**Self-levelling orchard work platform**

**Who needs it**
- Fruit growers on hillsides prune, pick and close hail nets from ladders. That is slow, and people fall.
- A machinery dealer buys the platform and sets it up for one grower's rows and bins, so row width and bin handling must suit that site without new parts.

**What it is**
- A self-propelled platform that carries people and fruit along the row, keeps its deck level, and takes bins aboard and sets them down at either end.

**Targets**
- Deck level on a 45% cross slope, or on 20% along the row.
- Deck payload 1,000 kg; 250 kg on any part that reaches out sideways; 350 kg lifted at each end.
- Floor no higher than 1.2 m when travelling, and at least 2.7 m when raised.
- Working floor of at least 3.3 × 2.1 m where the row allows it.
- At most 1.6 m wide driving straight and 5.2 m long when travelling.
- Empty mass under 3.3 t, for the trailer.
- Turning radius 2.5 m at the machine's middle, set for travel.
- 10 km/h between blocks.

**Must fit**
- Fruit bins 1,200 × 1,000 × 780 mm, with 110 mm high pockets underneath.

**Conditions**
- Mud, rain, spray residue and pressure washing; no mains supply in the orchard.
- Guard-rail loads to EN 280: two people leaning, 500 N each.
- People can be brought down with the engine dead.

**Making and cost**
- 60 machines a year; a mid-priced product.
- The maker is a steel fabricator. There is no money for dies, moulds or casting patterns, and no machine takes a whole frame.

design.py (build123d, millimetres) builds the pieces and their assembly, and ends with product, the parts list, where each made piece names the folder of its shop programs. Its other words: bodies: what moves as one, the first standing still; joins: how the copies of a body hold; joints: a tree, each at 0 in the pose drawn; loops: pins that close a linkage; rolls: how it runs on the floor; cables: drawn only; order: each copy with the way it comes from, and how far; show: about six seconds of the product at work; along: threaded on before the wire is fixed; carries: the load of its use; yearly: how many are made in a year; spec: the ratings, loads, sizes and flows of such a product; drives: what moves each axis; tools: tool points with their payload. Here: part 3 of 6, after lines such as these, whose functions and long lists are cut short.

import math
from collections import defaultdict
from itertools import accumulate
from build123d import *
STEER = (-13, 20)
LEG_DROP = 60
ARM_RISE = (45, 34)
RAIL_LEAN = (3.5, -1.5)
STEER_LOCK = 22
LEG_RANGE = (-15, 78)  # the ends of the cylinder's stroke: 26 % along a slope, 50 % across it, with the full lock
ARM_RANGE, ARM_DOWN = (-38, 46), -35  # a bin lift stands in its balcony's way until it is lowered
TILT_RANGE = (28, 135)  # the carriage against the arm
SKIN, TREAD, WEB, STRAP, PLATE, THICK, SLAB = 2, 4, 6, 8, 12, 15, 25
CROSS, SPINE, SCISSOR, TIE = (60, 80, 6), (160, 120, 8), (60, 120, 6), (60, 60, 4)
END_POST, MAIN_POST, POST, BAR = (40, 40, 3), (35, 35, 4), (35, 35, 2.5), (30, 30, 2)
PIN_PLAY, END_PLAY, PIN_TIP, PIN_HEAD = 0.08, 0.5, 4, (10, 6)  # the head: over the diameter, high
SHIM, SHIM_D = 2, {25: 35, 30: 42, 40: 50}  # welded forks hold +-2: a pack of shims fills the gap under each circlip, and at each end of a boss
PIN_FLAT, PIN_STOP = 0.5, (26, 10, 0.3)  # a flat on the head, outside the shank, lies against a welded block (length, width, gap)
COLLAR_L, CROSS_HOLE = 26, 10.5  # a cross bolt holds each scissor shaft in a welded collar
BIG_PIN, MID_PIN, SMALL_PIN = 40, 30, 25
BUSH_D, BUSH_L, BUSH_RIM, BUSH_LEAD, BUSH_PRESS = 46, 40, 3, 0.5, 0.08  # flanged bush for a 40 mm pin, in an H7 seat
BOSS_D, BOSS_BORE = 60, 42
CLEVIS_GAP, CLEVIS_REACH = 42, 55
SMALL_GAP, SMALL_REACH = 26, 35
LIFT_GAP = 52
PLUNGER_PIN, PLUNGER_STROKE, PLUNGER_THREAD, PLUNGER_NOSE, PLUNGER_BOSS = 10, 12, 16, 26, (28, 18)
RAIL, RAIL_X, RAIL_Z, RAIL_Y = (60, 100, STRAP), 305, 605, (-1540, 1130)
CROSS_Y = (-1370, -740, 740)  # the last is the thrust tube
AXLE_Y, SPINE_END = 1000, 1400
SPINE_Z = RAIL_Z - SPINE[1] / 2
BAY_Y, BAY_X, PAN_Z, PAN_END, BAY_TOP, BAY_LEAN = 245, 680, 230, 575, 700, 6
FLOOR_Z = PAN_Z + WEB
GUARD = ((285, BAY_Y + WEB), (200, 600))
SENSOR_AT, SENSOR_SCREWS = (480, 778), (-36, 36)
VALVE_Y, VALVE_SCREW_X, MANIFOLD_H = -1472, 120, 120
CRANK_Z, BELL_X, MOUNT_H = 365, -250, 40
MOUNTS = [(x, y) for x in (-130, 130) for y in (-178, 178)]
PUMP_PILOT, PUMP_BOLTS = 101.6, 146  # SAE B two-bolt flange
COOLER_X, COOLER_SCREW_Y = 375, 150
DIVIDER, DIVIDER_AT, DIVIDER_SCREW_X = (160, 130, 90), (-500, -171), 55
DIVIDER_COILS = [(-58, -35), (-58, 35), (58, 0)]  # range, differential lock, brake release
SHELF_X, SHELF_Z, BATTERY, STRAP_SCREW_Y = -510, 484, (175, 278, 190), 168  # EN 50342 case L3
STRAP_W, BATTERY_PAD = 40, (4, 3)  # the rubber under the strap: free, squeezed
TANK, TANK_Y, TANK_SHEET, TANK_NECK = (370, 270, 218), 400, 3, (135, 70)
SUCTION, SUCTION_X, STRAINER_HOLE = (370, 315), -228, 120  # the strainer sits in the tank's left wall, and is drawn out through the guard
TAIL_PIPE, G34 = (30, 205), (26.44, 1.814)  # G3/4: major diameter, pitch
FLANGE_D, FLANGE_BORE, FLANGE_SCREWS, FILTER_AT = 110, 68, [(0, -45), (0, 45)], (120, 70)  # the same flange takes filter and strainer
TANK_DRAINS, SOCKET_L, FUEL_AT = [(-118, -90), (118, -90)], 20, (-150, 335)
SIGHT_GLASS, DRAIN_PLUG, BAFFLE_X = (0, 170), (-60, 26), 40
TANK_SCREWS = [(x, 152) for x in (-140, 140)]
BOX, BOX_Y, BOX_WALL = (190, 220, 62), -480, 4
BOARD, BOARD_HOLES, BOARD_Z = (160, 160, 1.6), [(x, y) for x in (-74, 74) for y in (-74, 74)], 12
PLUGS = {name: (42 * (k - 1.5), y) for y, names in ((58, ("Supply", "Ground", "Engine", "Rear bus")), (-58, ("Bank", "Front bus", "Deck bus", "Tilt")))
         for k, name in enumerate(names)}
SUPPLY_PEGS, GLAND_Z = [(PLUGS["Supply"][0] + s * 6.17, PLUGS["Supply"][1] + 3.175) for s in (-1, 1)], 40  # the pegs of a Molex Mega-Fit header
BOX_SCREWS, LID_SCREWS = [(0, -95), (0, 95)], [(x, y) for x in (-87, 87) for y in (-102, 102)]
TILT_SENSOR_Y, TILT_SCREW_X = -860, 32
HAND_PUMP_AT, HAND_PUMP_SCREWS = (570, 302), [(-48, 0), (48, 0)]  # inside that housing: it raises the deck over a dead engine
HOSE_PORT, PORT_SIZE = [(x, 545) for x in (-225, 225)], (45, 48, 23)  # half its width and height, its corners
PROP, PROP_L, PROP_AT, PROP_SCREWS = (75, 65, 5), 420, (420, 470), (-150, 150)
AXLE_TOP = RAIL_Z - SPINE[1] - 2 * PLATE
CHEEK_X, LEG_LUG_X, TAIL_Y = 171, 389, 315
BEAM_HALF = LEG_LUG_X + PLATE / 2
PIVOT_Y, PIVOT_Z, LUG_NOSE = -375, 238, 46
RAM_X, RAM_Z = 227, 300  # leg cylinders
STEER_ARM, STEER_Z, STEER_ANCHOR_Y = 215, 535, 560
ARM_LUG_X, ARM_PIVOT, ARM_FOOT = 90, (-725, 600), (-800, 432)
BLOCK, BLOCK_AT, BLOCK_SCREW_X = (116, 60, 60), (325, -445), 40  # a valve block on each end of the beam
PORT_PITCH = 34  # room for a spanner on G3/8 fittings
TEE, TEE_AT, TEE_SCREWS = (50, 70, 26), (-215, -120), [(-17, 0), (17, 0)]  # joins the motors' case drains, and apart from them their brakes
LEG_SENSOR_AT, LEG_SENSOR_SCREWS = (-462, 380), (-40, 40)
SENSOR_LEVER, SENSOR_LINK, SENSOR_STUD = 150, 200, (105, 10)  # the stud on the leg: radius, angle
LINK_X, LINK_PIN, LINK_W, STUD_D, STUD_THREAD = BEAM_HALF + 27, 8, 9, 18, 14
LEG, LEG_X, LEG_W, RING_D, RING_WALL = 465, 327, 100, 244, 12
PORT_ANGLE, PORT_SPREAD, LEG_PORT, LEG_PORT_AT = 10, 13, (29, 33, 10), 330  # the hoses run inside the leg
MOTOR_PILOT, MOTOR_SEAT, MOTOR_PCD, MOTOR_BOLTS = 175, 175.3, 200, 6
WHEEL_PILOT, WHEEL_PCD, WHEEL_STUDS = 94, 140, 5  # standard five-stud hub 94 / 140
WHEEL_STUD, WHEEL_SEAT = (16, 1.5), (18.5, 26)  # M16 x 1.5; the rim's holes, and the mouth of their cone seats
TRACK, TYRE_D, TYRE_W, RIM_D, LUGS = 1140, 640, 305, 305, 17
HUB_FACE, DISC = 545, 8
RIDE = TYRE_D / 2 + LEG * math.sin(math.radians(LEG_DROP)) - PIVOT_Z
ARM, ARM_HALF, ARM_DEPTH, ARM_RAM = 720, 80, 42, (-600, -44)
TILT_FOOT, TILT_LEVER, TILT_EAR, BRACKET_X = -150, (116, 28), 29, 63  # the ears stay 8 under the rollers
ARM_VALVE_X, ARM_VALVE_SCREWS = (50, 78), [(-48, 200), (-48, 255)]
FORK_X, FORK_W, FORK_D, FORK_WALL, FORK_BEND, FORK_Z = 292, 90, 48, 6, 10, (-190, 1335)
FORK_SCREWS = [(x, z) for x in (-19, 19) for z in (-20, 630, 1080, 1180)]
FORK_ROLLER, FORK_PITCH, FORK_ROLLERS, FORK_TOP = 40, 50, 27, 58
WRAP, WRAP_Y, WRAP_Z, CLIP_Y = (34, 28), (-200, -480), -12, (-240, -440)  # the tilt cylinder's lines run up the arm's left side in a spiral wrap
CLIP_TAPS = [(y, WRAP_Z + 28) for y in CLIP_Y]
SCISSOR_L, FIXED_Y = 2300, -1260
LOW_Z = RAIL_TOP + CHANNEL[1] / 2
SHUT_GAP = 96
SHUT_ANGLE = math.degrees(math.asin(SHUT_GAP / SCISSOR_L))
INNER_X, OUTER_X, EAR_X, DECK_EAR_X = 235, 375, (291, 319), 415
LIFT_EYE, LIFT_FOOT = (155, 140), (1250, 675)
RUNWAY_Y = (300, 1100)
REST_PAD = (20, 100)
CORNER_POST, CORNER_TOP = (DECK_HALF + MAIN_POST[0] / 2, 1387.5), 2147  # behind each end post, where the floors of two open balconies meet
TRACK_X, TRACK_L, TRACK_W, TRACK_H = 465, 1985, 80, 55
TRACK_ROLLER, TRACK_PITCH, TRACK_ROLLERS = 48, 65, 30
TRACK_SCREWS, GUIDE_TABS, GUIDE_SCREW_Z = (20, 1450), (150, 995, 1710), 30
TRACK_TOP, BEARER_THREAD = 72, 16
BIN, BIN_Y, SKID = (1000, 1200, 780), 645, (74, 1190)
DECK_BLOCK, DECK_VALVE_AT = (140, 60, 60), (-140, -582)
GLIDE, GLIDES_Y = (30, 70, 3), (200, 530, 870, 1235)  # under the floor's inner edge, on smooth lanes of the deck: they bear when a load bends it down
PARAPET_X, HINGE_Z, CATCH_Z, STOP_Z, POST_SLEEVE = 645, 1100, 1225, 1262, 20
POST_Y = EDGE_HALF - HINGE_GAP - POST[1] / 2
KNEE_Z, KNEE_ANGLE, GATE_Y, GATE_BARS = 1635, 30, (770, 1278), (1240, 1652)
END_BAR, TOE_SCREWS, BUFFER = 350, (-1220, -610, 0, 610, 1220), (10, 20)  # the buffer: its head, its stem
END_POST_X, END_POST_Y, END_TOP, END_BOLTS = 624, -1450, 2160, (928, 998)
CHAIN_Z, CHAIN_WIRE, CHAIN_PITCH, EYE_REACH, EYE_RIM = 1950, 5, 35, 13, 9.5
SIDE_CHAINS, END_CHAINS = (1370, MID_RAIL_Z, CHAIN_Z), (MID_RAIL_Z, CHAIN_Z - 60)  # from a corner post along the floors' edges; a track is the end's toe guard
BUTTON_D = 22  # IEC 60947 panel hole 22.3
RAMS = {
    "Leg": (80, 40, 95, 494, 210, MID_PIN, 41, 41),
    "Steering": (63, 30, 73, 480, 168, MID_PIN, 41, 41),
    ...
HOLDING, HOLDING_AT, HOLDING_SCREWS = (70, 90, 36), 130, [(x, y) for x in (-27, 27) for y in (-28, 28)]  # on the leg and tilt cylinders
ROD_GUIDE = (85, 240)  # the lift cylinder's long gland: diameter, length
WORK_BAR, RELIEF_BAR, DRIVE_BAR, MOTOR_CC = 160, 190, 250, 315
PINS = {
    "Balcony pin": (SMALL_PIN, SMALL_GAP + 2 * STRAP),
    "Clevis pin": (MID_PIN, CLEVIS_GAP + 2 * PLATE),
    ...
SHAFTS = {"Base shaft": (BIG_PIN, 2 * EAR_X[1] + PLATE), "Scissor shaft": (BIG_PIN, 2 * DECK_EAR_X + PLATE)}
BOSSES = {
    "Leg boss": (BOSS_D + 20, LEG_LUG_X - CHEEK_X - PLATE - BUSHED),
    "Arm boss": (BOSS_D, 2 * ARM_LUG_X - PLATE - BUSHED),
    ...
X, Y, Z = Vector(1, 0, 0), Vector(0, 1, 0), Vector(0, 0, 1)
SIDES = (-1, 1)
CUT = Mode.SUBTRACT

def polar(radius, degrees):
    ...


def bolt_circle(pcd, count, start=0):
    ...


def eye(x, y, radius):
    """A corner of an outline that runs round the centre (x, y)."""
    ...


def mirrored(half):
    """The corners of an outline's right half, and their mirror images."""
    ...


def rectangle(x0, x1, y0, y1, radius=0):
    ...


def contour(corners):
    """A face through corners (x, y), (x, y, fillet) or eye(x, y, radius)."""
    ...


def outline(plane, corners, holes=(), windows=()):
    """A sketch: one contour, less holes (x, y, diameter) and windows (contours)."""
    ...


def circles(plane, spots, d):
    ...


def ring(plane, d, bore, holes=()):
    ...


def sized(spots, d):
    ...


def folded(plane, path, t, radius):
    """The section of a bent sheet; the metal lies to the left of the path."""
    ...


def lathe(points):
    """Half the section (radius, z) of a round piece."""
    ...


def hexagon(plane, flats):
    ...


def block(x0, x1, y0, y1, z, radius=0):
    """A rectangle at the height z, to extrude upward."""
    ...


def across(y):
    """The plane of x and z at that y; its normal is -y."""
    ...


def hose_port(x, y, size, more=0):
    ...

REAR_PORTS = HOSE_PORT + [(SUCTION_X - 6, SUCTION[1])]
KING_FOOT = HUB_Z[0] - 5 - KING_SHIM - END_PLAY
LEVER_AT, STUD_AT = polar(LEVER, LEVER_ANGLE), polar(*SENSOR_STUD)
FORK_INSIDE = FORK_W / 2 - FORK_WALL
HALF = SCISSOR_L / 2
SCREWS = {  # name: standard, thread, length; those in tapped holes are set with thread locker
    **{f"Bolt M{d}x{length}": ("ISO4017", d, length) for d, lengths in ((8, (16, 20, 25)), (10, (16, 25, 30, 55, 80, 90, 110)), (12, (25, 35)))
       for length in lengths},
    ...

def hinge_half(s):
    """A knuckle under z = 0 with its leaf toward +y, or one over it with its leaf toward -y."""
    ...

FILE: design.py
def make_hinge_head():
    with BuildPart() as p:
        add(hinge_half(1))
        revolve(lathe([(0, 0), (4.05, 0), (4.05, 19.8), (5.1, 19.8), (5.1, 24.2), (0, 24.2)]), Axis.Z, mode=CUT)
    return p.part


def tube_plug(section, head):
    """Its stem sticks in the end of a square tube, under z = 0."""
    r, wall = section[0] / 2, section[2]
    with BuildPart() as p:
        extrude(block(-r, r, -r, r, 0, 2 * wall), head)
        extrude(block(wall - r, r - wall, wall - r, r - wall, 0, wall), -BUFFER[1])
    return p.part


def make_buffer():
    return tube_plug(BAR, BUFFER[0])


def make_post_cap():
    return tube_plug(MAIN_POST, 5)


def make_glide_strip():
    with BuildPart() as p:
        extrude(block(0, GLIDE[0], -GLIDE[1] / 2, GLIDE[1] / 2, 0), -GLIDE[2])
    return p.part


def make_spring_pin():
    with BuildPart() as p:
        extrude(ring(Plane.XY, 6, 3.6), 25, both=True)
    return p.part


def grommet(size, wall):
    """Lines a hose port: its wide lip lies on z = 0, its small one is pushed through the wall."""
    with BuildPart() as p:
        for z, high, more in ((0, 3, 5), (-wall, wall, 0), (-wall - 3, 3, 1.5)):
            extrude(outline(Plane.XY.offset(z), hose_port(0, 0, size, more)), high)
        extrude(outline(Plane.XY, hose_port(0, 0, size, -2)), wall + 4, both=True, mode=CUT)
    return p.part


def make_bay_grommet():
    return grommet(PORT_SIZE, WEB)


def make_leg_grommet():
    return grommet(LEG_PORT, TREAD)


def make_battery_pad():
    with BuildPart() as p:
        extrude(block(-STRAP_W / 2, STRAP_W / 2, 10 - BATTERY[1] / 2, BATTERY[1] / 2 - 10, 0), -BATTERY_PAD[0])
    return p.part


def make_hose_wrap():
    r, length = WRAP[0] / 2, WRAP_Y[0] - WRAP_Y[1]
    turns = [corner for z in range(0, length, 20) for corner in ((r - 2, z), (r, z + 2), (r, z + 15), (r - 2, z + 17))]
    with BuildPart() as p:
        revolve(lathe([(WRAP[1] / 2, 0)] + turns + [(r - 2, length), (WRAP[1] / 2, length)]), Axis.Z)
    return p.part


def make_hose_clip():
    """Its foot lies on the wrap's +x side, and points to +y."""
    r = WRAP[0] / 2 + 2
    with BuildPart() as p:
        extrude(ring(Plane.XY, 2 * r, 0), 8, both=True)
        extrude(outline(Plane.XY, rectangle(r - 4, r, 0, 36)), 8, both=True)
        Hole(WRAP[0] / 2)
        extrude(circles(Plane.YZ, [(CLIP_TAPS[0][1] - WRAP_Z, 0)], 6.6), r, mode=CUT)
    return p.part


def chain(points):
    """Long-link chain; the points are where link bears in link."""
    inside = (points[1] - points[0]).length - 0.6
    with BuildPart() as link:
        with BuildSketch(Plane.XY.offset(-CHAIN_WIRE / 2)):
            SlotOverall(inside + 2 * CHAIN_WIRE, 4 * CHAIN_WIRE)
            SlotOverall(inside, 2 * CHAIN_WIRE, mode=CUT)
        extrude(amount=CHAIN_WIRE)
    with BuildPart() as p:
        with Locations(*[Plane((a + b) / 2, b - a, Y if k % 2 else (b - a).cross(Y)) for k, (a, b) in enumerate(zip(points, points[1:]))]):
            add(link.part)
    return p.part


def hanging(span, links):
    """An odd number of links that hang from (-span / 2, 0) to (span / 2, 0), in x and z: their slope grows by one step from link to link."""
    def steps(slope):
        return [Vector(1, 0, slope * (k - links // 2)).normalized() * CHAIN_PITCH for k in range(links)]

    low, high = 0, 100
    while high - low > 1e-6:
        slope = (low + high) / 2
        low, high = (slope, high) if sum(step.X for step in steps(slope)) > span else (low, slope)
    return list(accumulate(steps(slope), initial=Vector(-span / 2, 0, 0)))


EYE_X = END_POST_X - END_POST[0] / 2 - EYE_REACH


def make_entry_chain():
    return chain(hanging(2 * EYE_X - 9, 35))


def corner_eyes(s):
    """The chains of a corner, with both balconies shut: the eye on the corner post, the way it points, and the eye on the parapet or the end post."""
    post, reach = Vector(CORNER_POST[0], s * CORNER_POST[1], 0), MAIN_POST[0] / 2 + EYE_REACH
    slant = [max(0, z - KNEE_Z) * math.tan(math.radians(KNEE_ANGLE)) * (s < 0) for z in SIDE_CHAINS]
    return ([(post + (0, -s * reach, z), -Y * s, Vector(PARAPET_X - reach, s * POST_Y + y, z)) for y, z in zip(slant, SIDE_CHAINS)],
            [(post + (-reach, 0, z), -X, Vector(EYE_X, -s * END_POST_Y, z)) for z in END_CHAINS])


# ======================================================================== Bought: hydraulics

def ram_layout(name):
    """Along the cylinder from its base eye: the eyes' radius, where the barrel begins, where its bore begins and ends, and where it ends."""
    bore, _, _, _, stroke, d = RAMS[name][:6]
    start, cap, piston = d + 20, bore / 5, bore * 0.3
    return d / 2 + 11, start, start + cap, start + cap + piston + stroke, start + cap + piston + stroke + bore * 0.3


def port_way(name, end):
    return {"Lift": X * (1 - 2 * end), "Side": X, "End": X, "Tilt": -X}.get(name, Y)


def port(name, end):
    """The mouth of a cylinder's port, in the barrel's frame: 0 at the base, 1 at the gland."""
    _, _, low, high, _ = ram_layout(name)
    return port_way(name, end) * (RAMS[name][2] / 2 + 8) + Z * (low + 6, high - 6)[end]


def valve_pad(name):
    """The face on which a holding valve sits; its y points to the gland."""
    way = port_way(name, 0)
    return Plane(way * (RAMS[name][2] / 2 + 10) + Z * HOLDING_AT, Z.cross(way), way)


def barrel(name):
    bore, rod, d, _, _, pin_d, wide, _ = RAMS[name]
    r, start, low, high, end = ram_layout(name)
    with BuildPart() as p:
        revolve(lathe([(0, start), (d / 2 - 4, start), (d / 2, start + 4), (d / 2, end - 3), (d / 2 - 3, end), (rod / 2 + 0.05, end), (rod / 2 + 0.05, high),
                       (bore / 2, high), (bore / 2, low), (0, low)]), Axis.Z)
        extrude(block(-min(wide, 60) / 2 + 2, min(wide, 60) / 2 - 2, 4 - r, r - 4, 0), start)
        extrude(ring(Plane.YZ, 2 * r, 0), wide / 2, both=True)
        extrude(ring(Plane.YZ, pin_d, 0), wide, both=True, mode=CUT)
        if name == "Lift":
            extrude(ring(Plane.XY.offset(end), ROD_GUIDE[0], rod + 0.1), ROD_GUIDE[1])
        if name == "Arm":  # both ports lie in a pad that takes the holding valve
            extrude(outline(Plane.XY.offset(190), [(12, -42), (40, -17), (ARM_VALVE_X[0], -17), (ARM_VALVE_X[0], -56), (30, -56)]), 75)
            extrude(ring(Plane.XY.offset(low), bore, 0), high - low, mode=CUT)
            extrude(circles(Plane.YZ.offset(ARM_VALVE_X[0]), ARM_VALVE_SCREWS, 6), -12, mode=CUT)
        elif name in ("Leg", "Tilt"):
            extrude(outline(valve_pad(name), rectangle(-HOLDING[0] / 2, HOLDING[0] / 2, -HOLDING[1] / 2, HOLDING[1] / 2)), -d / 2)
            extrude(ring(Plane.XY.offset(low), bore, 0), high - low, mode=CUT)
            extrude(circles(valve_pad(name), HOLDING_SCREWS, 6), -12, mode=CUT)
        else:
            for k in range(2):
                extrude(ring(Plane(port(name, k), z_dir=-port_way(name, k)), 22, 0), 7 + (d - bore) / 2)
    return p.part


def piston_rod(name):
    """From its eye, toward -z."""
    bore, rod, _, closed, _, pin_d, _, wide = RAMS[name]
    r, _, low, _, _ = ram_layout(name)
    with BuildPart() as p:
        extrude(ring(Plane.XY, rod, 0), low - closed)
        extrude(ring(Plane.XY.offset(low - closed), bore - 0.1, 0), bore * 0.3)
        extrude(ring(Plane.YZ, 2 * r, 0), wide / 2, both=True)
        extrude(outline(Plane.YZ, rectangle(-r, r, -r - 8, r)).moved(Pos(wide / 2, 0, 0)), 10, mode=CUT)
        extrude(outline(Plane.YZ, rectangle(-r, r, -r - 8, r)).moved(Pos(-wide / 2, 0, 0)), -10, mode=CUT)
        extrude(ring(Plane.YZ, pin_d, 0), wide, both=True, mode=CUT)
    return p.part


def make_arm_valve():
    """The holding valve on the arm cylinder, in the barrel's frame."""
    with BuildPart() as p:
        extrude(block(*ARM_VALVE_X, -62, -12, 185, 4), 85)
        extrude(circles(Plane.XY.offset(185), [(sum(ARM_VALVE_X) / 2, -28)], 20), -25)
        extrude(circles(Plane.YZ, ARM_VALVE_SCREWS, 6.6), ARM_VALVE_X[1], mode=CUT)
    return p.part


MOTOR_FACE = LEG_X + LEG_W / 2


def make_motor_case():
    """Its shoulder is on z = 0, the wheel toward +z."""
    nose, body = HUB_FACE - MOTOR_FACE - 22, RING_D / 2 - RING_WALL - 1
    with BuildPart() as p:
        revolve(lathe([(0, -LEG_W), (70, -LEG_W), (body, -LEG_W + 6), (body, 0), (MOTOR_PILOT / 2 - 0.05, 0), (MOTOR_PILOT / 2 - 0.05, 16), (68, 30),
                       (62, nose), (35.1, nose), (35.1, 70), (45, 70), (45, 49.8), (0, 49.8)]), Axis.Z)
        extrude(circles(Plane.XY, bolt_circle(MOTOR_PCD, MOTOR_BOLTS), 12), -22, mode=CUT)
    return p.part

def make_motor_hub():
    face = HUB_FACE - MOTOR_FACE
    with BuildPart() as p:
        revolve(lathe([(0, 50), (44.8, 50), (44.8, 69.8), (35, 69.8), (35, face - 20), (85, face - 20), (85, face), (WHEEL_PILOT / 2 - 0.1, face),
                       (WHEEL_PILOT / 2 - 0.1, face + 14), (30, face + 30), (0, face + 30)]), Axis.Z)
        extrude(circles(Plane.XY.offset(face), bolt_circle(WHEEL_PCD, WHEEL_STUDS), WHEEL_STUD[0]), 28)
    return p.part


def make_rim():
    """10.50 x 12, centred on the tyre; +z is outboard."""
    r, w, disc = RIM_D / 2, 134, HUB_FACE - TRACK / 2
    with BuildPart() as p:
        revolve(folded(Plane.XZ, [(r + 19, -w - 12), (r + 17, -w), (r, -w), (r, -w + 40), (r - 20, -w + 62), (r - 20, w - 62), (r, w - 40), (r, w),
                                  (r + 17, w), (r + 19, w + 12)], 4, 2), Axis.Z)
        extrude(ring(Plane.XY.offset(disc), RIM_D - 44, WHEEL_PILOT, sized(bolt_circle(212, 5, 36), 24)), DISC)
        with Locations(*[(x, y, disc + DISC) for x, y in bolt_circle(WHEEL_PCD, WHEEL_STUDS)]):
            CounterSinkHole(WHEEL_SEAT[0] / 2, WHEEL_SEAT[1] / 2, DISC, 90)
    return p.part


def make_tyre():
    """26x12.00-12 with chevron lugs; it turns about z."""
    r, w, bead = TYRE_D / 2, TYRE_W / 2, RIM_D / 2 + 0.2
    outside = [(bead, 133.8, 7), (bead + 24, 133.8), (bead + 60, w - 3), (r - 74, w - 2), (r - 48, w - 16), (r - 30, w - 55), (r - 23, 45)]
    inside = [(r - 37, 45), (r - 44, w - 60), (r - 60, w - 27), (r - 76, w - 15), (bead + 60, w - 15), (bead, 116)]
    # A lug's sections: across the tread, round it in degrees, its top, its root, its width
    stations = [(-16, -2.5, r - 0.6, r - 30, 18), (10, 1, r, r - 30, 26), (60, 8, r - 2, r - 33, 28), (110, 15, r - 9, r - 45, 30),
                (140, 18, r - 24, r - 62, 34), (w, 19, r - 50, r - 70, 30)]
    with BuildPart() as lug:
        loft([outline(Plane.XY.offset(z).rotated((0, 0, angle)), [(root, -wide / 2 - 4), (top - 0.3, -wide / 2), (top - 0.3, wide / 2), (root, wide / 2 + 4)])
              for z, angle, top, root, wide in stations], ruled=True)
    with BuildPart() as p:
        revolve(lathe(outside + [(x, -z, *rest) for x, z, *rest in outside[::-1] + inside[::-1]] + inside), Axis.Z)
        other = mirror(lug.part, Plane.XY, mode=Mode.PRIVATE)
        add([Rot(0, 0, 180 * k / LUGS) * (other if k % 2 else lug.part) for k in range(2 * LUGS)])
    return p.part


def make_engine():
    """Three-cylinder diesel lying across the chassis; origin on the crank, flywheel toward -x."""
    foot = FLOOR_Z + MOUNT_H - CRANK_Z
    with BuildPart() as p:
        extrude(outline(Plane.YZ.offset(-160), [(-120, -80, 10), (120, -80, 10), (125, 40, 30), (85, 110, 30), (85, 235), (-85, 235), (-85, 110, 30),
                                                (-125, 40, 30)]), 350)  # crankcase
        extrude(block(-112, 172, -88, 88, -150, 25), 72)  # sump
        extrude(block(-165, 195, -95, 95, 235, 12), 70)  # head
        extrude(block(-150, 180, -62, 62, 305, 30), 48)  # rocker cover
        extrude(circles(Plane.XY.offset(353), [(110, 0)], 44), 12)
        extrude(ring(Plane.YZ.offset(BELL_X), 250, 0), 92)  # flywheel housing
        extrude(ring(Plane.YZ.offset(BELL_X), PUMP_PILOT, 0), 12, mode=CUT)
        extrude(circles(Plane.YZ.offset(BELL_X), [(s * PUMP_BOLTS / 2, 0) for s in SIDES], 12), 26, mode=CUT)
        extrude(outline(Plane.YZ.offset(190), [eye(0, 0, 66), eye(150, 150, 34), eye(0, 190, 52)]), 26)  # belt cover
        extrude(circles(Plane.YZ.offset(216), [(0, 65)], 70), 40)
        with BuildSketch(Plane.YZ.offset(240)):  # fan
            with Locations((0, 65)):
                with PolarLocations(90, 6):
                    RectangleRounded(130, 56, 20)
        extrude(amount=14)
        extrude(circles(Plane.YZ.offset(70), [(145, 150)], 115), 120)  # alternator
        extrude(block(90, 170, 80, 110, 135), 30)
        extrude(circles(Plane.YZ.offset(-170), [(140, 62)], 80), 170)  # starter
        extrude(circles(across(-110), [(20, 30)], 78), 85)  # oil filter
        extrude(circles(Plane.YZ.offset(-130), [(-150, 270)], 116), 280)  # air cleaner
        extrude(circles(Plane.YZ.offset(-150), [(146, 278)], 108), 210)  # silencer
        extrude(circles(Plane.XY.offset(-150), [TAIL_PIPE], 34), 430)  # tail pipe
        for x, y in MOUNTS:
            extrude(block(x - 30, x + 30, *sorted((0.6 * y, y + math.copysign(24, y))), foot, 6), 12)
        extrude(circles(Plane.XY.offset(foot), MOUNTS, 11), 12, mode=CUT)
    return p.part


def make_engine_mount():
    with BuildPart() as p:
        revolve(lathe([(0, 16), (5, 16), (5, 0), (30, 0), (30, 4), (25, MOUNT_H / 2, 20), (30, MOUNT_H - 4), (30, MOUNT_H), (5, MOUNT_H), (5, MOUNT_H - 16),
                       (0, MOUNT_H - 16)]), Axis.Z)
    return p.part


def make_pump_stack():
    """Piston pump and two gear pumps; the flange is on x = 0."""
    with BuildPart() as p:
        extrude(ring(Plane.YZ, PUMP_PILOT - 0.06, 0), 9)
        extrude(outline(Plane.YZ, [eye(PUMP_BOLTS / 2, 0, 16), eye(0, 0.1, 62), eye(-PUMP_BOLTS / 2, 0, 16), eye(0, -0.1, 62)],
                        [(s * PUMP_BOLTS / 2, 0, 14) for s in SIDES]), -16)
        extrude(outline(Plane.YZ.offset(-16), rectangle(-56, 56, -72, 72, 24)), -184)
        extrude(block(-150, -60, -35, 35, 72, 5), 34)
        extrude(circles(Plane.XZ, [(-105, 90)], 32), 85, both=True)
        for x, long in ((-200, 75), (-275, 55)):
            extrude(outline(Plane.YZ.offset(x), rectangle(-42, 42, -55, 50, 28)), 3 - long)
            extrude(outline(Plane.YZ.offset(x + 3 - long), rectangle(-45, 45, -58, 53, 10)), -3)
    return p.part


def make_cooler():
    """Water radiator and oil cooler with the fan's cowl; it stands on z = 0."""
    fan = CRANK_Z + 65 - FLOOR_Z
    with BuildPart() as p:
        extrude(block(-32, 32, -205, 205, 0, 8), 430)
        with BuildSketch(Plane.YZ.offset(32)):
            with Locations((0, 215)):
                with GridLocations(20, 0, 19, 1):
                    Rectangle(8, 330)
        extrude(amount=-6, mode=CUT)
        extrude(circles(Plane.YZ.offset(-32), [(0, fan)], 336), -100)
        extrude(circles(Plane.YZ.offset(-32), [(0, fan)], 326), -100, mode=CUT)
        extrude(circles(Plane.XY.offset(430), [(0, 120)], 50), 18)
        extrude(circles(Plane.XY, [(0, s * COOLER_SCREW_Y) for s in SIDES], 10), 14, mode=CUT)
    return p.part


def make_flow_divider():
    w, l, h = DIVIDER
    with BuildPart() as p:
        extrude(block(-w / 2, w / 2, -l / 2, l / 2, 0, 5), h)
        extrude(circles(Plane.XY.offset(h), DIVIDER_COILS, 36), 55)
        extrude(circles(Plane.XY, [(s * DIVIDER_SCREW_X, 0) for s in SIDES], 10), 14, mode=CUT)
    return p.part


def make_valve_bank():
    """Size 6 sections on a manifold, each with its two coils; at each end a driver."""
    places, half = [47 * k for k in range(-2, 3)], VALVE_SCREW_X + 20
    with BuildPart() as p:
        extrude(block(-half, half, -52, 52, 0, 4), MANIFOLD_H)
        for x, wide in [(x, 22) for x in places] + [(s * (half - 10), 10) for s in SIDES]:
            extrude(block(x - wide, x + wide, -50, 50, MANIFOLD_H, 3), 45)
        extrude(circles(Plane.XY.offset(MANIFOLD_H + 45), [(x, y) for x in places for y in (-26, 26)], 38), 62)
        extrude(circles(Plane.XY, [(s * VALVE_SCREW_X, 0) for s in SIDES], 10), 14, mode=CUT)
    return p.part


def valve_block(size, coils):
    """Cartridge valves with their coils (x, z) toward +y."""
    w, l, h = size
    with BuildPart() as p:
        extrude(block(-w / 2, w / 2, -l / 2, l / 2, 0, 4), h)
        extrude(circles(across(l / 2), coils, 26), -45)
        extrude(circles(Plane.XY, [(s * BLOCK_SCREW_X, 0) for s in SIDES], 8), 14, mode=CUT)
    return p.part


def make_valve_block():
    return valve_block(BLOCK, [(28 * (k - 1.5), 40) for k in range(4)])


def make_balcony_block():
    return valve_block(DECK_BLOCK, [(PORT_PITCH * (k - 1.5), z) for k in range(4) for z in (15, 45)])


def make_holding_valve():
    """Flanged over the cylinder's two ports; its cartridges point to -y, its hoses leave toward +y."""
    w, l, h = HOLDING
    with BuildPart() as p:
        extrude(block(-w / 2, w / 2, -l / 2, l / 2, 0, 3), h)
        extrude(circles(across(-l / 2), [(s * PORT_PITCH / 2, h / 2) for s in SIDES], 22), 18)
        extrude(circles(Plane.XY, HOLDING_SCREWS, 6.6), h, mode=CUT)
    return p.part


def make_tee_block():
    w, l, h = TEE
    with BuildPart() as p:
        extrude(outline(Plane.XY, rectangle(-w / 2, w / 2, -l / 2, l / 2, 3), sized(TEE_SCREWS, 6.6)), h)
    return p.part


def make_fuel_tank():
    w, l, h = TANK
    with BuildPart() as p:
        extrude(block(-w / 2, w / 2, -l / 2, l / 2, 0, 25), h)
        extrude(block(5 - w / 2, w / 2 - 5, 5 - l / 2, l / 2 - 5, 5, 20), h - 10, mode=CUT)
        extrude(block(-165, 165, l / 2 - 5, l / 2 + 32, 0, 8), 8)
        extrude(circles(Plane.XY.offset(h - 5), [TANK_NECK], 52), 40)
        extrude(circles(Plane.XY.offset(h + 30), [TANK_NECK], 68), 22)
        extrude(circles(Plane.XY, TANK_SCREWS, 11), 8, mode=CUT)
    return p.part


def make_return_filter():
    with BuildPart() as p:
        extrude(ring(Plane.XY, FLANGE_D - 2, 0, sized(FLANGE_SCREWS, 9)), WEB)
        revolve(lathe([(0, -170), (33, -170), (33, 52), (36, 52), (36, 66), (0, 66)]), Axis.Z)
    return p.part


def make_suction_strainer():
    """Its elbow points to -x."""
    outlet = -SUCTION_X - TANK[0] / 2 - PLATE
    with BuildPart() as p:
        extrude(ring(Plane.XY, FLANGE_D - 2, 0, sized(FLANGE_SCREWS, 9)), WEB)
        revolve(lathe([(0, -160), (32, -160), (32, 0), (25, 0), (25, outlet + 25, 15), (0, outlet + 25)]), Axis.Z)
        extrude(circles(Plane.YZ, [(0, outlet)], 44), -45)
    return p.part


def make_tank_plug():
    with BuildPart() as p:
        extrude(ring(Plane.XY, G34[0], 0), -18)
        extrude(hexagon(Plane.XY, 32), 10)
    return p.part


def make_sight_glass():
    with BuildPart() as p:
        add(make_tank_plug())
        extrude(ring(Plane.XY.offset(10), 22, 0), -1, mode=CUT)
    return p.part


def make_hand_pump():
    """Its foot lies on z = 0; the lever, pushed together, points to +y."""
    with BuildPart() as p:
        extrude(outline(Plane.XY, rectangle(-60, 60, -60, 60, 8), sized(HAND_PUMP_SCREWS, 9)), STRAP)
        extrude(block(-30, 30, -60, 60, STRAP, 5), 52)
        extrude(circles(across(60), [(0, 44)], 28), -50)
        extrude(circles(across(110), [(0, 44)], 18), -190)
    return p.part


def make_drain_block():
    """Its dip tube ends under the lowest oil level."""
    with BuildPart() as p:
        revolve(lathe([(0, -200), (10, -200), (10, -18), (G34[0] / 2, -18), (G34[0] / 2, 0), (0, 0)]), Axis.Z)
        extrude(block(-20, 20, -20, 20, 0, 3), 36)
    return p.part


# ======================================================================== Bought: electrics

def make_battery():
    w, l, h = BATTERY
    with BuildPart() as p:
        extrude(outline(Plane.XZ, mirrored([(w / 2, 0, 6), (w / 2, h, 3)])), l / 2, both=True)
        for s in SIDES:
            extrude(block(35, w, *sorted((s * 85, s * l)), h - 24), 24, mode=CUT)
        extrude(circles(Plane.XY.offset(h - 24), [(60, s * 112) for s in SIDES], 18), 19)
    return p.part


GLANDS = [(x, math.copysign(1, y), GLAND_Z) for x, y in PLUGS.values()]


def make_controller_case():
    w, l, h = BOX
    with BuildPart() as p:
        extrude(block(-w / 2, w / 2, -l / 2, l / 2, 0, 8), h)
        extrude(block(BOX_WALL - w / 2, w / 2 - BOX_WALL, BOX_WALL - l / 2, l / 2 - BOX_WALL, BOX_WALL + 3, 4), h, mode=CUT)
        extrude(circles(Plane.XY, LID_SCREWS, 13), h)
        extrude(circles(Plane.XY, BOARD_HOLES, 7), BOARD_Z)
        for x, s, z in GLANDS:
            extrude(circles(across(s * l / 2), [(x, z)], 24), -s * 14)
            extrude(circles(across(s * l / 2), [(x, z)], 13), 14, both=True, mode=CUT)
        extrude(circles(Plane.XY.offset(h), LID_SCREWS, 4), -16, mode=CUT)
        extrude(circles(Plane.XY.offset(BOARD_Z), BOARD_HOLES, 3), -9, mode=CUT)
        extrude(circles(Plane.XY, BOX_SCREWS, 6.6), BOX_WALL + 3, mode=CUT)
    return p.part


def make_controller_lid():
    w, l, _ = BOX
    with BuildPart() as p:
        extrude(outline(Plane.XY, rectangle(-w / 2, w / 2, -l / 2, l / 2, 8), sized(LID_SCREWS, 4.5)), WEB)
    return p.part


def make_tilt_sensor():
    with BuildPart() as p:
        extrude(outline(Plane.XY, rectangle(-42, 42, -24, 24, 6), [(s * TILT_SCREW_X, 0, 6.6) for s in SIDES]), WEB)
        extrude(block(-22, 22, -22, 22, WEB, 5), 22)
    return p.part


def make_row_sensor():
    """It lies behind y = 0 and looks out along x both ways."""
    with BuildPart() as p:
        extrude(outline(Plane.XZ, rectangle(-46, 46, -46, 46, 6)), -62)
        extrude(circles(Plane.YZ, [(34, 0)], 40), 54, both=True)
        extrude(circles(Plane.XZ, [(x, z) for x in SENSOR_SCREWS for z in SENSOR_SCREWS], 6), -14, mode=CUT)
    return p.part


def make_leg_sensor():
    """A rotary sensor on the leg lug; its shaft points along x."""
    with BuildPart() as p:
        extrude(outline(Plane.YZ, rectangle(-16, 16, -56, 85, 8), [(0, z, 6.6) for z in LEG_SENSOR_SCREWS]), WEB)
        extrude(ring(Plane.YZ, 40, 0), 20)
        extrude(outline(Plane.YZ.offset(WEB), rectangle(-14, 14, 52, 85, 6)), 30)
        extrude(ring(Plane.YZ.offset(20), 10.1, 0), -17, mode=CUT)
        extrude(ring(Plane.YZ.offset(2.9), 16.1, 0), 4.2, mode=CUT)
    return p.part


def make_sensor_lever():
    """The sensor's shaft and its lever, which points along x; the lever's outer face is on z = 0."""
    seat = BEAM_HALF - LINK_X
    with BuildPart() as p:
        extrude(outline(Plane.XY, [(SENSOR_LEVER / 2, -8), eye(SENSOR_LEVER, 0, 8), (SENSOR_LEVER / 2, 8), eye(0, 0, 12)], [(SENSOR_LEVER, 0, 6)]), -WEB)
        revolve(lathe([(0, seat + 3), (8, seat + 3), (8, seat + 7), (5, seat + 7), (5, 0), (0, 0)]), Axis.Z)
    return p.part


def make_sensor_link():
    """Along x, from the eye on the origin."""
    with BuildPart() as p:
        extrude(ring(Plane.YZ, 6, 0), SENSOR_LINK)
        with Locations((0, 0, 0), (SENSOR_LINK, 0, 0)):
            Cylinder(10, LINK_W)
            Hole(LINK_PIN / 2 + 0.02)
    return p.part


def panel_device(head):
    """A 22 mm device: its head (radius, z) stands on z = 0, its threaded neck passes the panel."""
    with BuildPart() as p:
        revolve(lathe([(0, -34), (9.5, -34), (9.5, -16), (BUTTON_D / 2, -16), (BUTTON_D / 2, 0)] + head), Axis.Z)
    return p.part


def make_stop_button():
    return panel_device([(15, 0), (15, 10), (9, 10), (9, 20), (20, 20), (20, 28), (12, 34), (0, 35)])


def make_selector():
    with BuildPart() as p:
        add(panel_device([(15, 0), (15, 10), (0, 10)]))
        extrude(block(-4, 4, -14, 14, 10, 2), 16)
    return p.part


def make_key_switch():
    with BuildPart() as p:
        add(panel_device([(15, 0), (15, 10), (0, 10)]))
        extrude(outline(Plane.YZ, [(-4, 10), (4, 10), (4, 15), (11, 18, 3), (11, 34, 6), (-11, 34, 6), (-11, 18, 3), (-4, 15)]), 1, both=True)
    return p.part


def make_lowering_handle():
    """Its cord pulls out 2 m, to beyond an open balcony, before it opens the valve."""
    with BuildPart() as p:
        add(panel_device([(15, 0), (15, 6), (6, 10), (6, 30), (0, 30)]))
        extrude(circles(Plane.YZ, [(0, 30)], 16), 28, both=True)
    return p.part


def make_joystick():
    return panel_device([(26, 0), (26, 6), (18, 14), (21, 20), (13, 28), (16, 34), (8, 44), (8, 56), (17, 66), (19, 110), (23, 135), (14, 150), (0, 152)])


def make_display():
    """4.3 inch screen, eleven keys and a push encoder."""
    with BuildPart() as p:
        add(panel_device([(15, 0), (15, 2), (0, 2)]))
        extrude(block(-66, 66, -62, 40, 0, 8), 22)
        extrude(block(-58, 37, -22, 32, 21), 1, mode=CUT)
        extrude(circles(Plane.XY.offset(22), [(-52 + 17 * k, y) for k in range(6) for y in (-34, -50)][:11], 12), 2)
        extrude(circles(Plane.XY.offset(22), [(52, 12)], 20), 14)
    return p.part


def make_console_socket():
    """A heavy-duty socket with the console's plug in it; its stud points to -z."""
    with BuildPart() as p:
        extrude(ring(Plane.XY, 12, 0), -10)
        extrude(block(-21, 21, -45, 45, 0, 5), 14)
        extrude(block(-17, 17, -38, 38, 14, 8), 28)
        extrude(circles(across(-38), [(0, 28)], 20), 22)
    return p.part


def make_lid_latch():
    with BuildPart() as p:
        extrude(ring(Plane.XY, 12, 0), -18)
        extrude(block(-36, 36, -14, 14, 0, 4), 5)
        extrude(block(-26, 10, -8, 8, 3, 2), 2, mode=CUT)
    return p.part


def make_panel_nut():
    with BuildPart() as p:
        extrude(hexagon(Plane.XY, 27), 6)
        Hole(BUTTON_D / 2)
    return p.part


# ======================================================================== Bought: roller tracks and the bin

def make_fork_track():
    """In the rail's frame: a pressed channel with nylon rollers on riveted axles."""
    half, side = FORK_INSIDE - 1, FORK_D + 4
    section = mirrored([(half - 2.5, FORK_WALL + 9), (half - 2.5, side), (half, side), (half, FORK_WALL, FORK_BEND)])
    places = [(FORK_TOP - FORK_ROLLER / 2, FORK_Z[0] + 45 + FORK_PITCH * k) for k in range(FORK_ROLLERS)]
    with BuildPart() as p:
        extrude(outline(Plane.XY.offset(FORK_Z[0] + 10), section), FORK_PITCH * FORK_ROLLERS + 20)
        extrude(circles(Plane.YZ, places, FORK_ROLLER), half - 5, both=True)
        extrude(circles(Plane.YZ, places, 8), half - 1, both=True)
        for s in SIDES:
            extrude(circles(Plane.YZ.offset(s * (half - 2.5)), [(side, z) for _, z in places], 7.5), s * 9)
        extrude(circles(across(FORK_WALL), FORK_SCREWS, 8), -9, mode=CUT)
    return p.part


def make_deck_track():
    half, axle = TRACK_W / 2, TRACK_TOP - TRACK_ROLLER / 2
    places = [(52.5 + TRACK_PITCH * k, axle) for k in range(TRACK_ROLLERS)]
    with BuildPart() as p:
        extrude(outline(across(TRACK_L), mirrored([(half - 6, TRACK_H), (half - 6, 4)]) + [(-half, TRACK_H), (-half, 0, 4), (half, 0, 4), (half, TRACK_H)]),
                TRACK_L - 1)
        extrude(circles(Plane.YZ, places, TRACK_ROLLER), half - 8, both=True)
        extrude(circles(Plane.YZ, places, 12), half + 2.5, both=True)
        extrude(circles(Plane.XY, [(0, y) for y in TRACK_SCREWS], 9), 4, mode=CUT)
        extrude(circles(Plane.YZ, [(y, GUIDE_SCREW_Z) for y in GUIDE_TABS], 6), half, both=True, mode=CUT)
    return p.part


def make_fruit_bin():
    w, l, h = (BIN[0] / 2, BIN[1] / 2, BIN[2])
    vents = [rectangle(45 * k - 6, 45 * k + 6, z - 25, z + 25) for k in range(-7, 8) for z in (190, 255, 345, 412, 500, 567, 655)]
    with BuildPart() as p:
        extrude(block(28 - w, w - 28, 28 - l, l - 28, 110, 30), h - 110)
        for z, high in ((110, 35), (300, 8), (455, 8), (610, 8), (700, 10), (h - 30, 22)):
            extrude(block(2 - w, w - 2, 2 - l, l - 2, z, 45), high)  # ribs and rim
        with BuildSketch(Plane.XY.offset(40)):  # corner posts
            with GridLocations(2 * w - 130, 2 * l - 150, 2, 2):
                RectangleRounded(130, 150, 35)
        extrude(amount=h - 40)
        for z, high, pitch, count, back in ((705, 47, 100, 9, 6), (120, 585, 220, 4, 16)):  # webs
            extrude([block(back - w, w - back, y - 4, y + 4, z).face() for y in (pitch * (k - (count - 1) / 2) for k in range(count))], high)
        for s in SIDES:
            x = s * (w - SKID[0] / 2)
            extrude(block(x - SKID[0] / 2, x + SKID[0] / 2, -SKID[1] / 2, SKID[1] / 2, 0, 3), 42)  # skids
            extrude(block(x - 30, x + 30, -70, 70, 42), 70)
        extrude(block(36 - w, w - 36, 36 - l, l - 36, 125, 60), h, mode=CUT)
        extrude([across(l) * contour(vent) for vent in vents], 2 * l, mode=CUT, clean=False)
    return p.part


# ======================================================================== Places, bodies, joins and the order of assembly

PLACES, BODIES, JOINS = defaultdict(list), defaultdict(list), []
JOINTS, LOOPS, DRIVES = [], [], []
HERE = Location()


def on(point, axis, x_dir=None):
    """A place at the point, with its z along the axis."""
    return Plane(origin=point, x_dir=x_dir, z_dir=axis).location


def point(frame, *xyz):
    return (frame * Pos(*xyz)).position


def heading(frame, way):
    return point(frame, way) - frame.position


def turned(degrees):
    return Rot(0, 0, degrees)


class Bench:
    """A stage of assembly. What is put here gets its place in the frame, its body, its joins and its step."""

    def __init__(self, frame, body, steps=None):
        self.frame, self.body, self.steps = frame, body, [] if steps is None else steps

    def at(self, frame, body=None):
        return Bench(frame, body or self.body, self.steps)

    def step(self, name, way, travel):
        moves = {"path": [heading(self.frame, move) for move in way]} if isinstance(way, list) else {"from": heading(self.frame, way),
                "travel": travel} if way else {}
        self.steps.append({"put": [name], **moves})

    def put(self, piece, place=HERE, way=None, travel=200, body=None, too=False, **joins):
        """too: in the same step as the copy before."""
        PLACES[piece].append(self.frame * place)
        name = f"{piece}-{len(PLACES[piece])}"
        BODIES[body or self.body].append(name)
        for kind, others in joins.items():
            JOINS.extend([name, other, kind] for other in ([others] if isinstance(others, str) else others))
        if too:
            self.steps[-1]["put"].append(name)
        else:
            self.step(name, way, travel)
        return name

    def take(self, name, other, way, travel=400):
        self.steps.append({"group": name, "steps": other.steps})
        self.step("@" + name, way, travel)

    def screws(self, piece, points, axis, deep=4, reached=None):
        """Screws or nuts whose bearing faces lie at the points."""
        travel = SCREWS[piece][2] + deep if piece in SCREWS else 30
        return [self.put(piece, on(p, axis), [axis * travel, *reached] if reached else axis, travel, too=k > 0) for k, p in enumerate(points)]

    def pin(self, piece, middle, axis, flat=None, reached=None, behind=None):
        """It is pushed in from the axis' side; flat: where its stop lies; reached: the way out from there; behind: from its tip, if that differs."""
        d, grip = PINS[piece]
        behind = behind or reached
        name = self.put(piece, on(middle, -axis, flat and axis.cross(flat)), [axis * (grip + 12), *reached] if reached else axis, grip + 12)
        face, way = Vector(middle) - axis * grip / 2, [axis * -10, *behind] if behind else -axis
        self.put(f"Shim pack {d}", on(face, -axis), way, 10)
        self.put(f"Circlip {d}", on(face - axis * (SHIM + 0.05), -axis), way, 8, snap=name)

    def pin_stop(self, onto, piece, middle, axis, flat):
        """Keeps that pin from turning, so that it wears in the bushes and not in its fork."""
        d, grip = PINS[piece]
        beside = Vector(middle) + axis * grip / 2 + flat * (d / 2 + PIN_FLAT + PIN_STOP[2])
        self.put("Pin stop", on(beside, axis, flat.cross(axis)), axis, 20, weld=onto)

    def collar(self, onto, piece, middle):
        self.put("Shaft collar", on(Vector(middle) + X * (SHAFTS[piece][1] + COLLAR_L) / 2, X, Z), X, 30, weld=onto)

    def shaft(self, piece, middle):
        """Pushed in from the right, through its collar."""
        grip = SHAFTS[piece][1]
        self.put(piece, on(middle, -X, Z), X, grip + COLLAR_L + 12)
        hole = Vector(middle) + X * (grip + COLLAR_L) / 2
        self.screws("Bolt M10x80", [hole - Y * BOSS_D / 2], -Y)
        self.screws("Lock nut M10", [hole + Y * BOSS_D / 2], Y)

    def bushes(self, boss, middle):
        for s in SIDES:
            end = Vector(middle) + X * s * BOSSES[boss.rpartition("-")[0]][1] / 2
            self.put("Bush", on(end, X * s), X * s, BUSH_L + 5, press=boss)
            self.put(f"Shim pack {BIG_PIN}", on(end + X * s * BUSH_RIM, X * s), X * s, 10)

    def lugs(self, piece, apart, onto, middle, axis, reach):
        """Two lugs welded on; reach is the way they point."""
        return [self.put(piece, on(Vector(middle) + axis * s * apart / 2, axis, reach), reach, 40, weld=onto) for s in SIDES]

    def clevis(self, onto, middle, axis, reach):
        lugs = self.lugs("Clevis lug", CLEVIS_GAP + PLATE, onto, middle, axis, reach)
        self.pin_stop(lugs[1], "Clevis pin", middle, axis, -reach)

    def small_clevis(self, onto, middle, axis, reach):
        self.lugs("Small lug", SMALL_GAP + STRAP, onto, middle, axis, reach)

    def plunger_boss(self, onto, face, out):
        self.put("Plunger boss", on(face, out), out, 30, weld=onto)

    def plunger(self, name, face, out, bevel):
        """Screwed into the boss on that face; it is pulled toward out, and its bevel meets what is shut on it."""
        seat = on(Vector(face) + out * PLUNGER_BOSS[1], out, bevel)
        self.put("Plunger body", seat, out, PLUNGER_NOSE + PLUNGER_STROKE + 4)
        joint(name, "slide", self.body, name, point(self.frame * seat, 0, 0, -PLUNGER_NOSE / 2), heading(self.frame, out), [0, PLUNGER_STROKE])
        return self.put("Plunger pin", seat, body=name, too=True)

    def hinge_screw(self, face, out, body):
        """Through a lug and its shims into the face of what it carries."""
        self.put("Hinge shims", on(Vector(face) + out * END_PLAY, out), X, 60)
        self.put("Hinge screw", on(face, out), out, 35, body=body)


def joint(name, kind, base, moves, at, axis, limits=None, **more):
    JOINTS.append({"name": name, "type": kind, "on": base, "moves": moves, "at": at, "axis": axis, **({"range": limits} if limits else {}), **more})


def thrust(kind, bar, pulls):
    bore, rod = RAMS[kind][:2]
    return bar / 10 * math.pi / 4 * (bore ** 2 - pulls * rod ** 2)


def moment_arm(foot, tip, degrees):
    """Of a cylinder about the origin, in metres, when its tip has turned so far."""
    foot, tip = Vector(foot), Vector(tip).rotate(Axis.Z, degrees)
    return abs(foot.cross(tip).Z) / (tip - foot).length / 1000


STEER_ANCHOR = (SPINE[0] / 2 + THICK + CLEVIS_REACH, STEER_ANCHOR_Y, STEER_Z)
# Each cylinder is rated at the end of its range where the load asks the highest pressure.
LEVERS = {
    "Leg": moment_arm((TAIL_Y - CLEVIS_REACH - PIVOT_Y, RAM_Z - PIVOT_Z), LEVER_AT, -LEG_RANGE[0]),
    "Steering": min(moment_arm(STEER_ANCHOR[:2], (STEER_ARM, 0), s * STEER_LOCK) for s in SIDES),
    "Arm": min(moment_arm(Vector(ARM_FOOT) - ARM_PIVOT, ARM_RAM, -rise) for rise in ARM_RANGE),
    "Tilt": min(moment_arm((TILT_FOOT + ARM, ARM_DEPTH + CLEVIS_REACH), TILT_LEVER, tilt) for tilt in TILT_RANGE),
    "Lift": moment_arm(Vector(LIFT_FOOT) - (FIXED_Y, LOW_Z), Vector(LIFT_EYE) + (HALF, 0), SHUT_ANGLE),
}


def drive(name, pair, kind, speed, pulls, bars=(WORK_BAR, RELIEF_BAR)):
    """A proportional valve meters its speed; load-holding valves or pilot checks are its brake."""
    rated, peak = (thrust(kind, bar, pulls) * LEVERS.get(kind, 1) // 100 * 100 for bar in bars)
    DRIVES.append({"joint": name, "by": pair, "rated": rated, "peak": peak, "speed": speed, "brake": True})


RAM_FRAMES = {}


def cylinder(bench, kind, name, foot, tip, axis, way, travel=200, bodies=None):
    """foot and tip: the base eye and the rod eye, in the bench's frame."""
    along, bodies = Vector(tip) - Vector(foot), bodies or (f"{name} barrel", f"{name} rod")
    RAM_FRAMES[name] = bench.frame * on(foot, along, axis)
    return [bench.put(f"{kind} barrel", on(foot, along, axis), way, travel, bodies[0]),
            bench.put(f"{kind} rod", on(tip, along, axis), body=bodies[1], too=True)]


def hold(bench, kind, name):
    """The holding valve sits on the barrel, so that no hose carries the load."""
    b = bench.at(RAM_FRAMES[name] * valve_pad(kind).location, f"{name} barrel")
    b.put("Holding valve", HERE, Z, 20)
    b.screws("Cap screw M6x45", [(x, y, HOLDING[2]) for x, y in HOLDING_SCREWS], Z)


def swinging_cylinder(bench, kind, name, foot, tip, axis, way, base, moved, travel=200):
    pair = cylinder(bench, kind, name, foot, tip, axis, way, travel)
    closed, stroke = RAMS[kind][3:5]
    frame, length = RAM_FRAMES[name], (Vector(tip) - Vector(foot)).length
    joint(f"{name} swivel", "hinge", base, f"{name} barrel", frame.position, heading(frame, X))
    joint(f"{name} stroke", "slide", f"{name} barrel", f"{name} rod", point(frame, 0, 0, length / 2), heading(frame, Z),
          [closed - length, closed + stroke - length])
    LOOPS.append({"between": [f"{name} rod", moved], "at": point(frame, 0, 0, length), "axis": heading(frame, X)})
    return pair


CHASSIS = Pos(0, 0, RIDE)
ENDS = ("front", "rear")
END_FRAMES = [CHASSIS * turned(180 * k) for k in range(2)]
KING_FRAMES = [frame * Pos(0, -AXLE_Y, 0) for frame in END_FRAMES]
AXLE_FRAMES = [frame * turned(angle) for frame, angle in zip(KING_FRAMES, STEER)]
LEG_FRAMES = [frame * Location((0, PIVOT_Y, PIVOT_Z), (-LEG_DROP, 0, 0)) for frame in AXLE_FRAMES]
ARM_FRAMES = [frame * Location((0, *ARM_PIVOT), (-rise, 0, 0)) for frame, rise in zip(AXLE_FRAMES, ARM_RISE)]
CARRIAGE_FRAMES = [frame * Location((0, -ARM, 0), (rise - lean, 0, 0)) for frame, rise, lean in zip(ARM_FRAMES, ARM_RISE, RAIL_LEAN)]
SCISSOR_MIDDLE = (0, FIXED_Y + polar(HALF, SHUT_ANGLE)[0], LOW_Z + SHUT_GAP / 2)
INNER_FRAME, OUTER_FRAME = (CHASSIS * Location(SCISSOR_MIDDLE, (s * SHUT_ANGLE, 0, 0)) for s in (1, -1))
SIDE_FRAMES = [CHASSIS * turned(180), CHASSIS]
RUNWAY_MIDDLE, RUNWAY_BACK = sum(RUNWAY_Y) / 2, 10
line = Bench(CHASSIS, "chassis")


def within(frame, other, *xyz):
    """A point of the other frame, seen from this one."""
    return point(frame.inverse() * other, *xyz)


def corner_name(end, s):
    return f"{ENDS[end]} {'left' if (s < 0) == (end == 0) else 'right'}"

def weld_chassis():
    pan = line.put("Belly pan", Pos(0, 0, PAN_Z))
    walls = [line.put(f"{end.title()} bulkhead", Pos(0, s * (BAY_Y + WEB / 2), 0), Z, weld=pan) for end, s in zip(ENDS, SIDES)]
    line.put("Battery shelf", Pos(SHELF_X, 0, SHELF_Z), Z, 250, weld=walls)
    for z in PROP_SCREWS:
        line.put("Clamp pad", on((PROP_AT[0], BAY_Y, PROP_AT[1] + z), -Y, X), -Y, 30, weld=walls[1])
    for sx in SIDES:
        for sy in SIDES:
            start, end = (Vector(sx * x, sy * (y + 1), FLOOR_Z) for x, y in GUARD)
            line.put("Strainer guard" if sx < 0 < sy else "Guard", on(start, Z, end - start), Z, weld=pan)
    spines = []
    for end, frame, wall in zip(ENDS, KING_FRAMES, walls):
        b = line.at(frame)
        spines.append(b.put(f"{end.title()} spine", Pos(0, 0, SPINE_Z), Z, weld=wall))
        b.put("Kingpin", Pos(0, 0, KING_FOOT), Z, 360, weld=spines[-1])
        b.put("Thrust disc", Pos(0, 0, AXLE_TOP + PLATE), -Z, 230, weld=spines[-1])
        anchor = b.put("Anchor plate", Pos(SPINE[0] / 2, STEER_ANCHOR_Y, SPINE_Z), X, 60, weld=spines[-1])
        b.clevis(anchor, STEER_ANCHOR, Z, X)
    rails, webs = [], []
    for s in SIDES:
        b = Bench(CHASSIS * Pos(s * RAIL_X, sum(RAIL_Y) / 2, RAIL_Z + RAIL[1] / 2) * turned(90 - 90 * s), "chassis")
        rails.append(b.put("Base rail"))
        webs.append(b.put("Rail web", HERE, -X, 60, weld=rails[-1]))
        line.take(f"{('left', 'right')[s > 0]} base rail", b, Z, 200)
        JOINS.extend([rails[-1], wall, "weld"] for wall in walls)
    crosses = [line.put("Cross tube" if y < 0 else "Thrust tube", Pos(0, y, RAIL_Z + CROSS[1] / 2), Z, weld=webs + [spines[y > 0]]) for y in CROSS_Y]
    front = line.put("Front plate", Pos(0, RAIL_Y[0] - PLATE / 2, RAIL_Z), -Y, weld=rails + webs)
    line.put("Valve shelf", Pos(0, VALVE_Y, RAIL_Z - WEB), -Z, weld=[front, crosses[0]])
    foot = line.put("Foot plate", Pos(0, LIFT_FOOT[0], RAIL_Z), Z, weld=spines[1])
    for s, rail in zip(SIDES, rails):
        ears = [line.put("Base ear", Pos(s * x, FIXED_Y, LOW_Z), Z, weld=[rail, front]) for x in EAR_X]
        runway = line.put("Runway", Pos(s * (RAIL_X - RUNWAY_BACK), RUNWAY_MIDDLE, LOW_Z) * turned(90 - 90 * s), Z, weld=rail)
        line.put("Rest pad", Pos(s * RAIL_X, RUNWAY_Y[1] - REST_PAD[1] / 2, LOW_Z + SHUT_GAP / 2), Z, 40, weld=runway)
        lug = line.put("Lift foot", Pos(s * (LIFT_GAP + THICK) / 2, *LIFT_FOOT), Z, weld=foot)
        if s > 0:
            line.collar(ears[1], "Base shaft", (0, FIXED_Y, LOW_Z))
            line.pin_stop(lug, "Lift pin", (0, *LIFT_FOOT), X, -Z)
        line.put("Sensor bracket", Pos(s * SENSOR_AT[0], RAIL_Y[0] - PLATE / 2, SENSOR_AT[1]) * turned(90 - 90 * s), -Y, weld=front)
        for y, cross in zip(CROSS_Y[1:], crosses[1:]):
            line.put("Hose cradle", Pos(0, y, RAIL_Z) * turned(90 - 90 * s), -Z, 60, weld=cross)
    for s, wall, ports in zip(SIDES, walls, (HOSE_PORT, REAR_PORTS)):
        for x, z in ports:
            line.put("Bay grommet", on((x, s * BAY_Y, z), -Y * s, X), -Y * s, 20, snap=wall)


FILTER = CHASSIS * Pos(FILTER_AT[0], TANK_Y + FILTER_AT[1], FLOOR_Z + TANK[2])
STRAINER = CHASSIS * on((-TANK[0] / 2, *SUCTION), -X, Y)


def fit_filter(b, piece):
    b.put(piece, Pos(0, 0, PLATE), Z, 240)
    b.screws("Bolt M8x16", [(x, y, PLATE + WEB) for x, y in FLANGE_SCREWS], Z, deep=70)


def fit_tanks():
    fuel, oil = (CHASSIS * turned(a) * Pos(0, TANK_Y, FLOOR_Z) for a in (180, 0))
    way_in = [Y * 350, X * 40 + Y * 32, -Z * 330]
    line.at(fuel).put("Fuel tank", HERE, way_in)
    tank = Bench(oil, "chassis")
    tray = tank.put("Tank tray")
    tank.put("Tank baffle", Pos(BAFFLE_X, 0, TANK_SHEET), Z, 250, weld=tray)
    hood = tank.put("Tank hood", HERE, Z, 250, weld=tray)
    sockets = [Pos(*spot, TANK[2]) for spot in TANK_DRAINS] + [on((x, TANK[1] / 2, z), Y, X) for x, z in (SIGHT_GLASS, DRAIN_PLUG)]
    for place in sockets:
        tank.at(oil * place).put("Tank socket", Pos(0, 0, SOCKET_L / 2), Z, 30, weld=hood)
    for frame, wall in ((FILTER, hood), (STRAINER, tray)):
        tank.at(frame).put("Filter flange", HERE, Z, 30, weld=wall)
    fit_filter(tank.at(FILTER), "Return filter")
    for place, piece in zip(sockets[2:], ("Sight glass", "Tank plug")):
        tank.at(oil * place).put(piece, Pos(0, 0, SOCKET_L), Z, 25)
    line.at(oil).take("oil tank", tank, [X * PLATE / 2] + way_in)
    for place in sockets[:2]:
        line.at(oil * place).put("Drain block", Pos(0, 0, SOCKET_L), Z, 420)
    for frame, tab, bolt in ((fuel, 8, "Bolt M10x30"), (oil, TANK_SHEET, "Bolt M10x25")):
        line.at(frame).screws(bolt, [(x, y, tab) for x, y in TANK_SCREWS], Z)
        line.at(frame).screws("Lock nut M10", [(x, y, -WEB) for x, y in TANK_SCREWS], -Z)


HAND_PUMP = CHASSIS * on((HAND_PUMP_AT[0], BAY_Y, HAND_PUMP_AT[1]), -Y, X)


def fit_power_pack():
    pack = Bench(CHASSIS, "chassis")
    pack.put("Engine", Pos(0, 0, CRANK_Z))
    for k, (x, y) in enumerate(MOUNTS):
        pack.put("Engine mount", Pos(x, y, FLOOR_Z), -Z, 40, too=k > 0)
    pack.screws("Bolt M10x25", [(x, y, FLOOR_Z + MOUNT_H + 12) for x, y in MOUNTS], Z)
    line.take("engine", pack, Z, 520)
    line.put("Pump stack", Pos(BELL_X, 0, CRANK_Z), -X, 450)
    line.screws("Bolt M12x35", [(BELL_X - 16, s * PUMP_BOLTS / 2, CRANK_Z) for s in SIDES], -X)
    line.put("Cooler", Pos(COOLER_X, 0, FLOOR_Z), X, 450)
    line.put("Flow divider", Pos(*DIVIDER_AT, FLOOR_Z), -X, 300)
    under = MOUNTS + [(COOLER_X, s * COOLER_SCREW_Y) for s in SIDES] + [(DIVIDER_AT[0] + s * DIVIDER_SCREW_X, DIVIDER_AT[1]) for s in SIDES]
    line.screws("Bolt M10x16", [(x, y, PAN_Z) for x, y in under], -Z)
    pump = line.at(HAND_PUMP)
    pump.put("Hand pump", HERE, Z, 40)
    pump.screws("Bolt M8x25", [(x, y, STRAP) for x, y in HAND_PUMP_SCREWS], Z)
    pump.screws("Lock nut M8", [(x, y, -WEB) for x, y in HAND_PUMP_SCREWS], -Z)
    line.put("Valve bank", Pos(0, VALVE_Y, RAIL_Z), Z, 260)
    line.screws("Bolt M10x16", [(s * VALVE_SCREW_X, VALVE_Y, RAIL_Z - WEB) for s in SIDES], -Z)
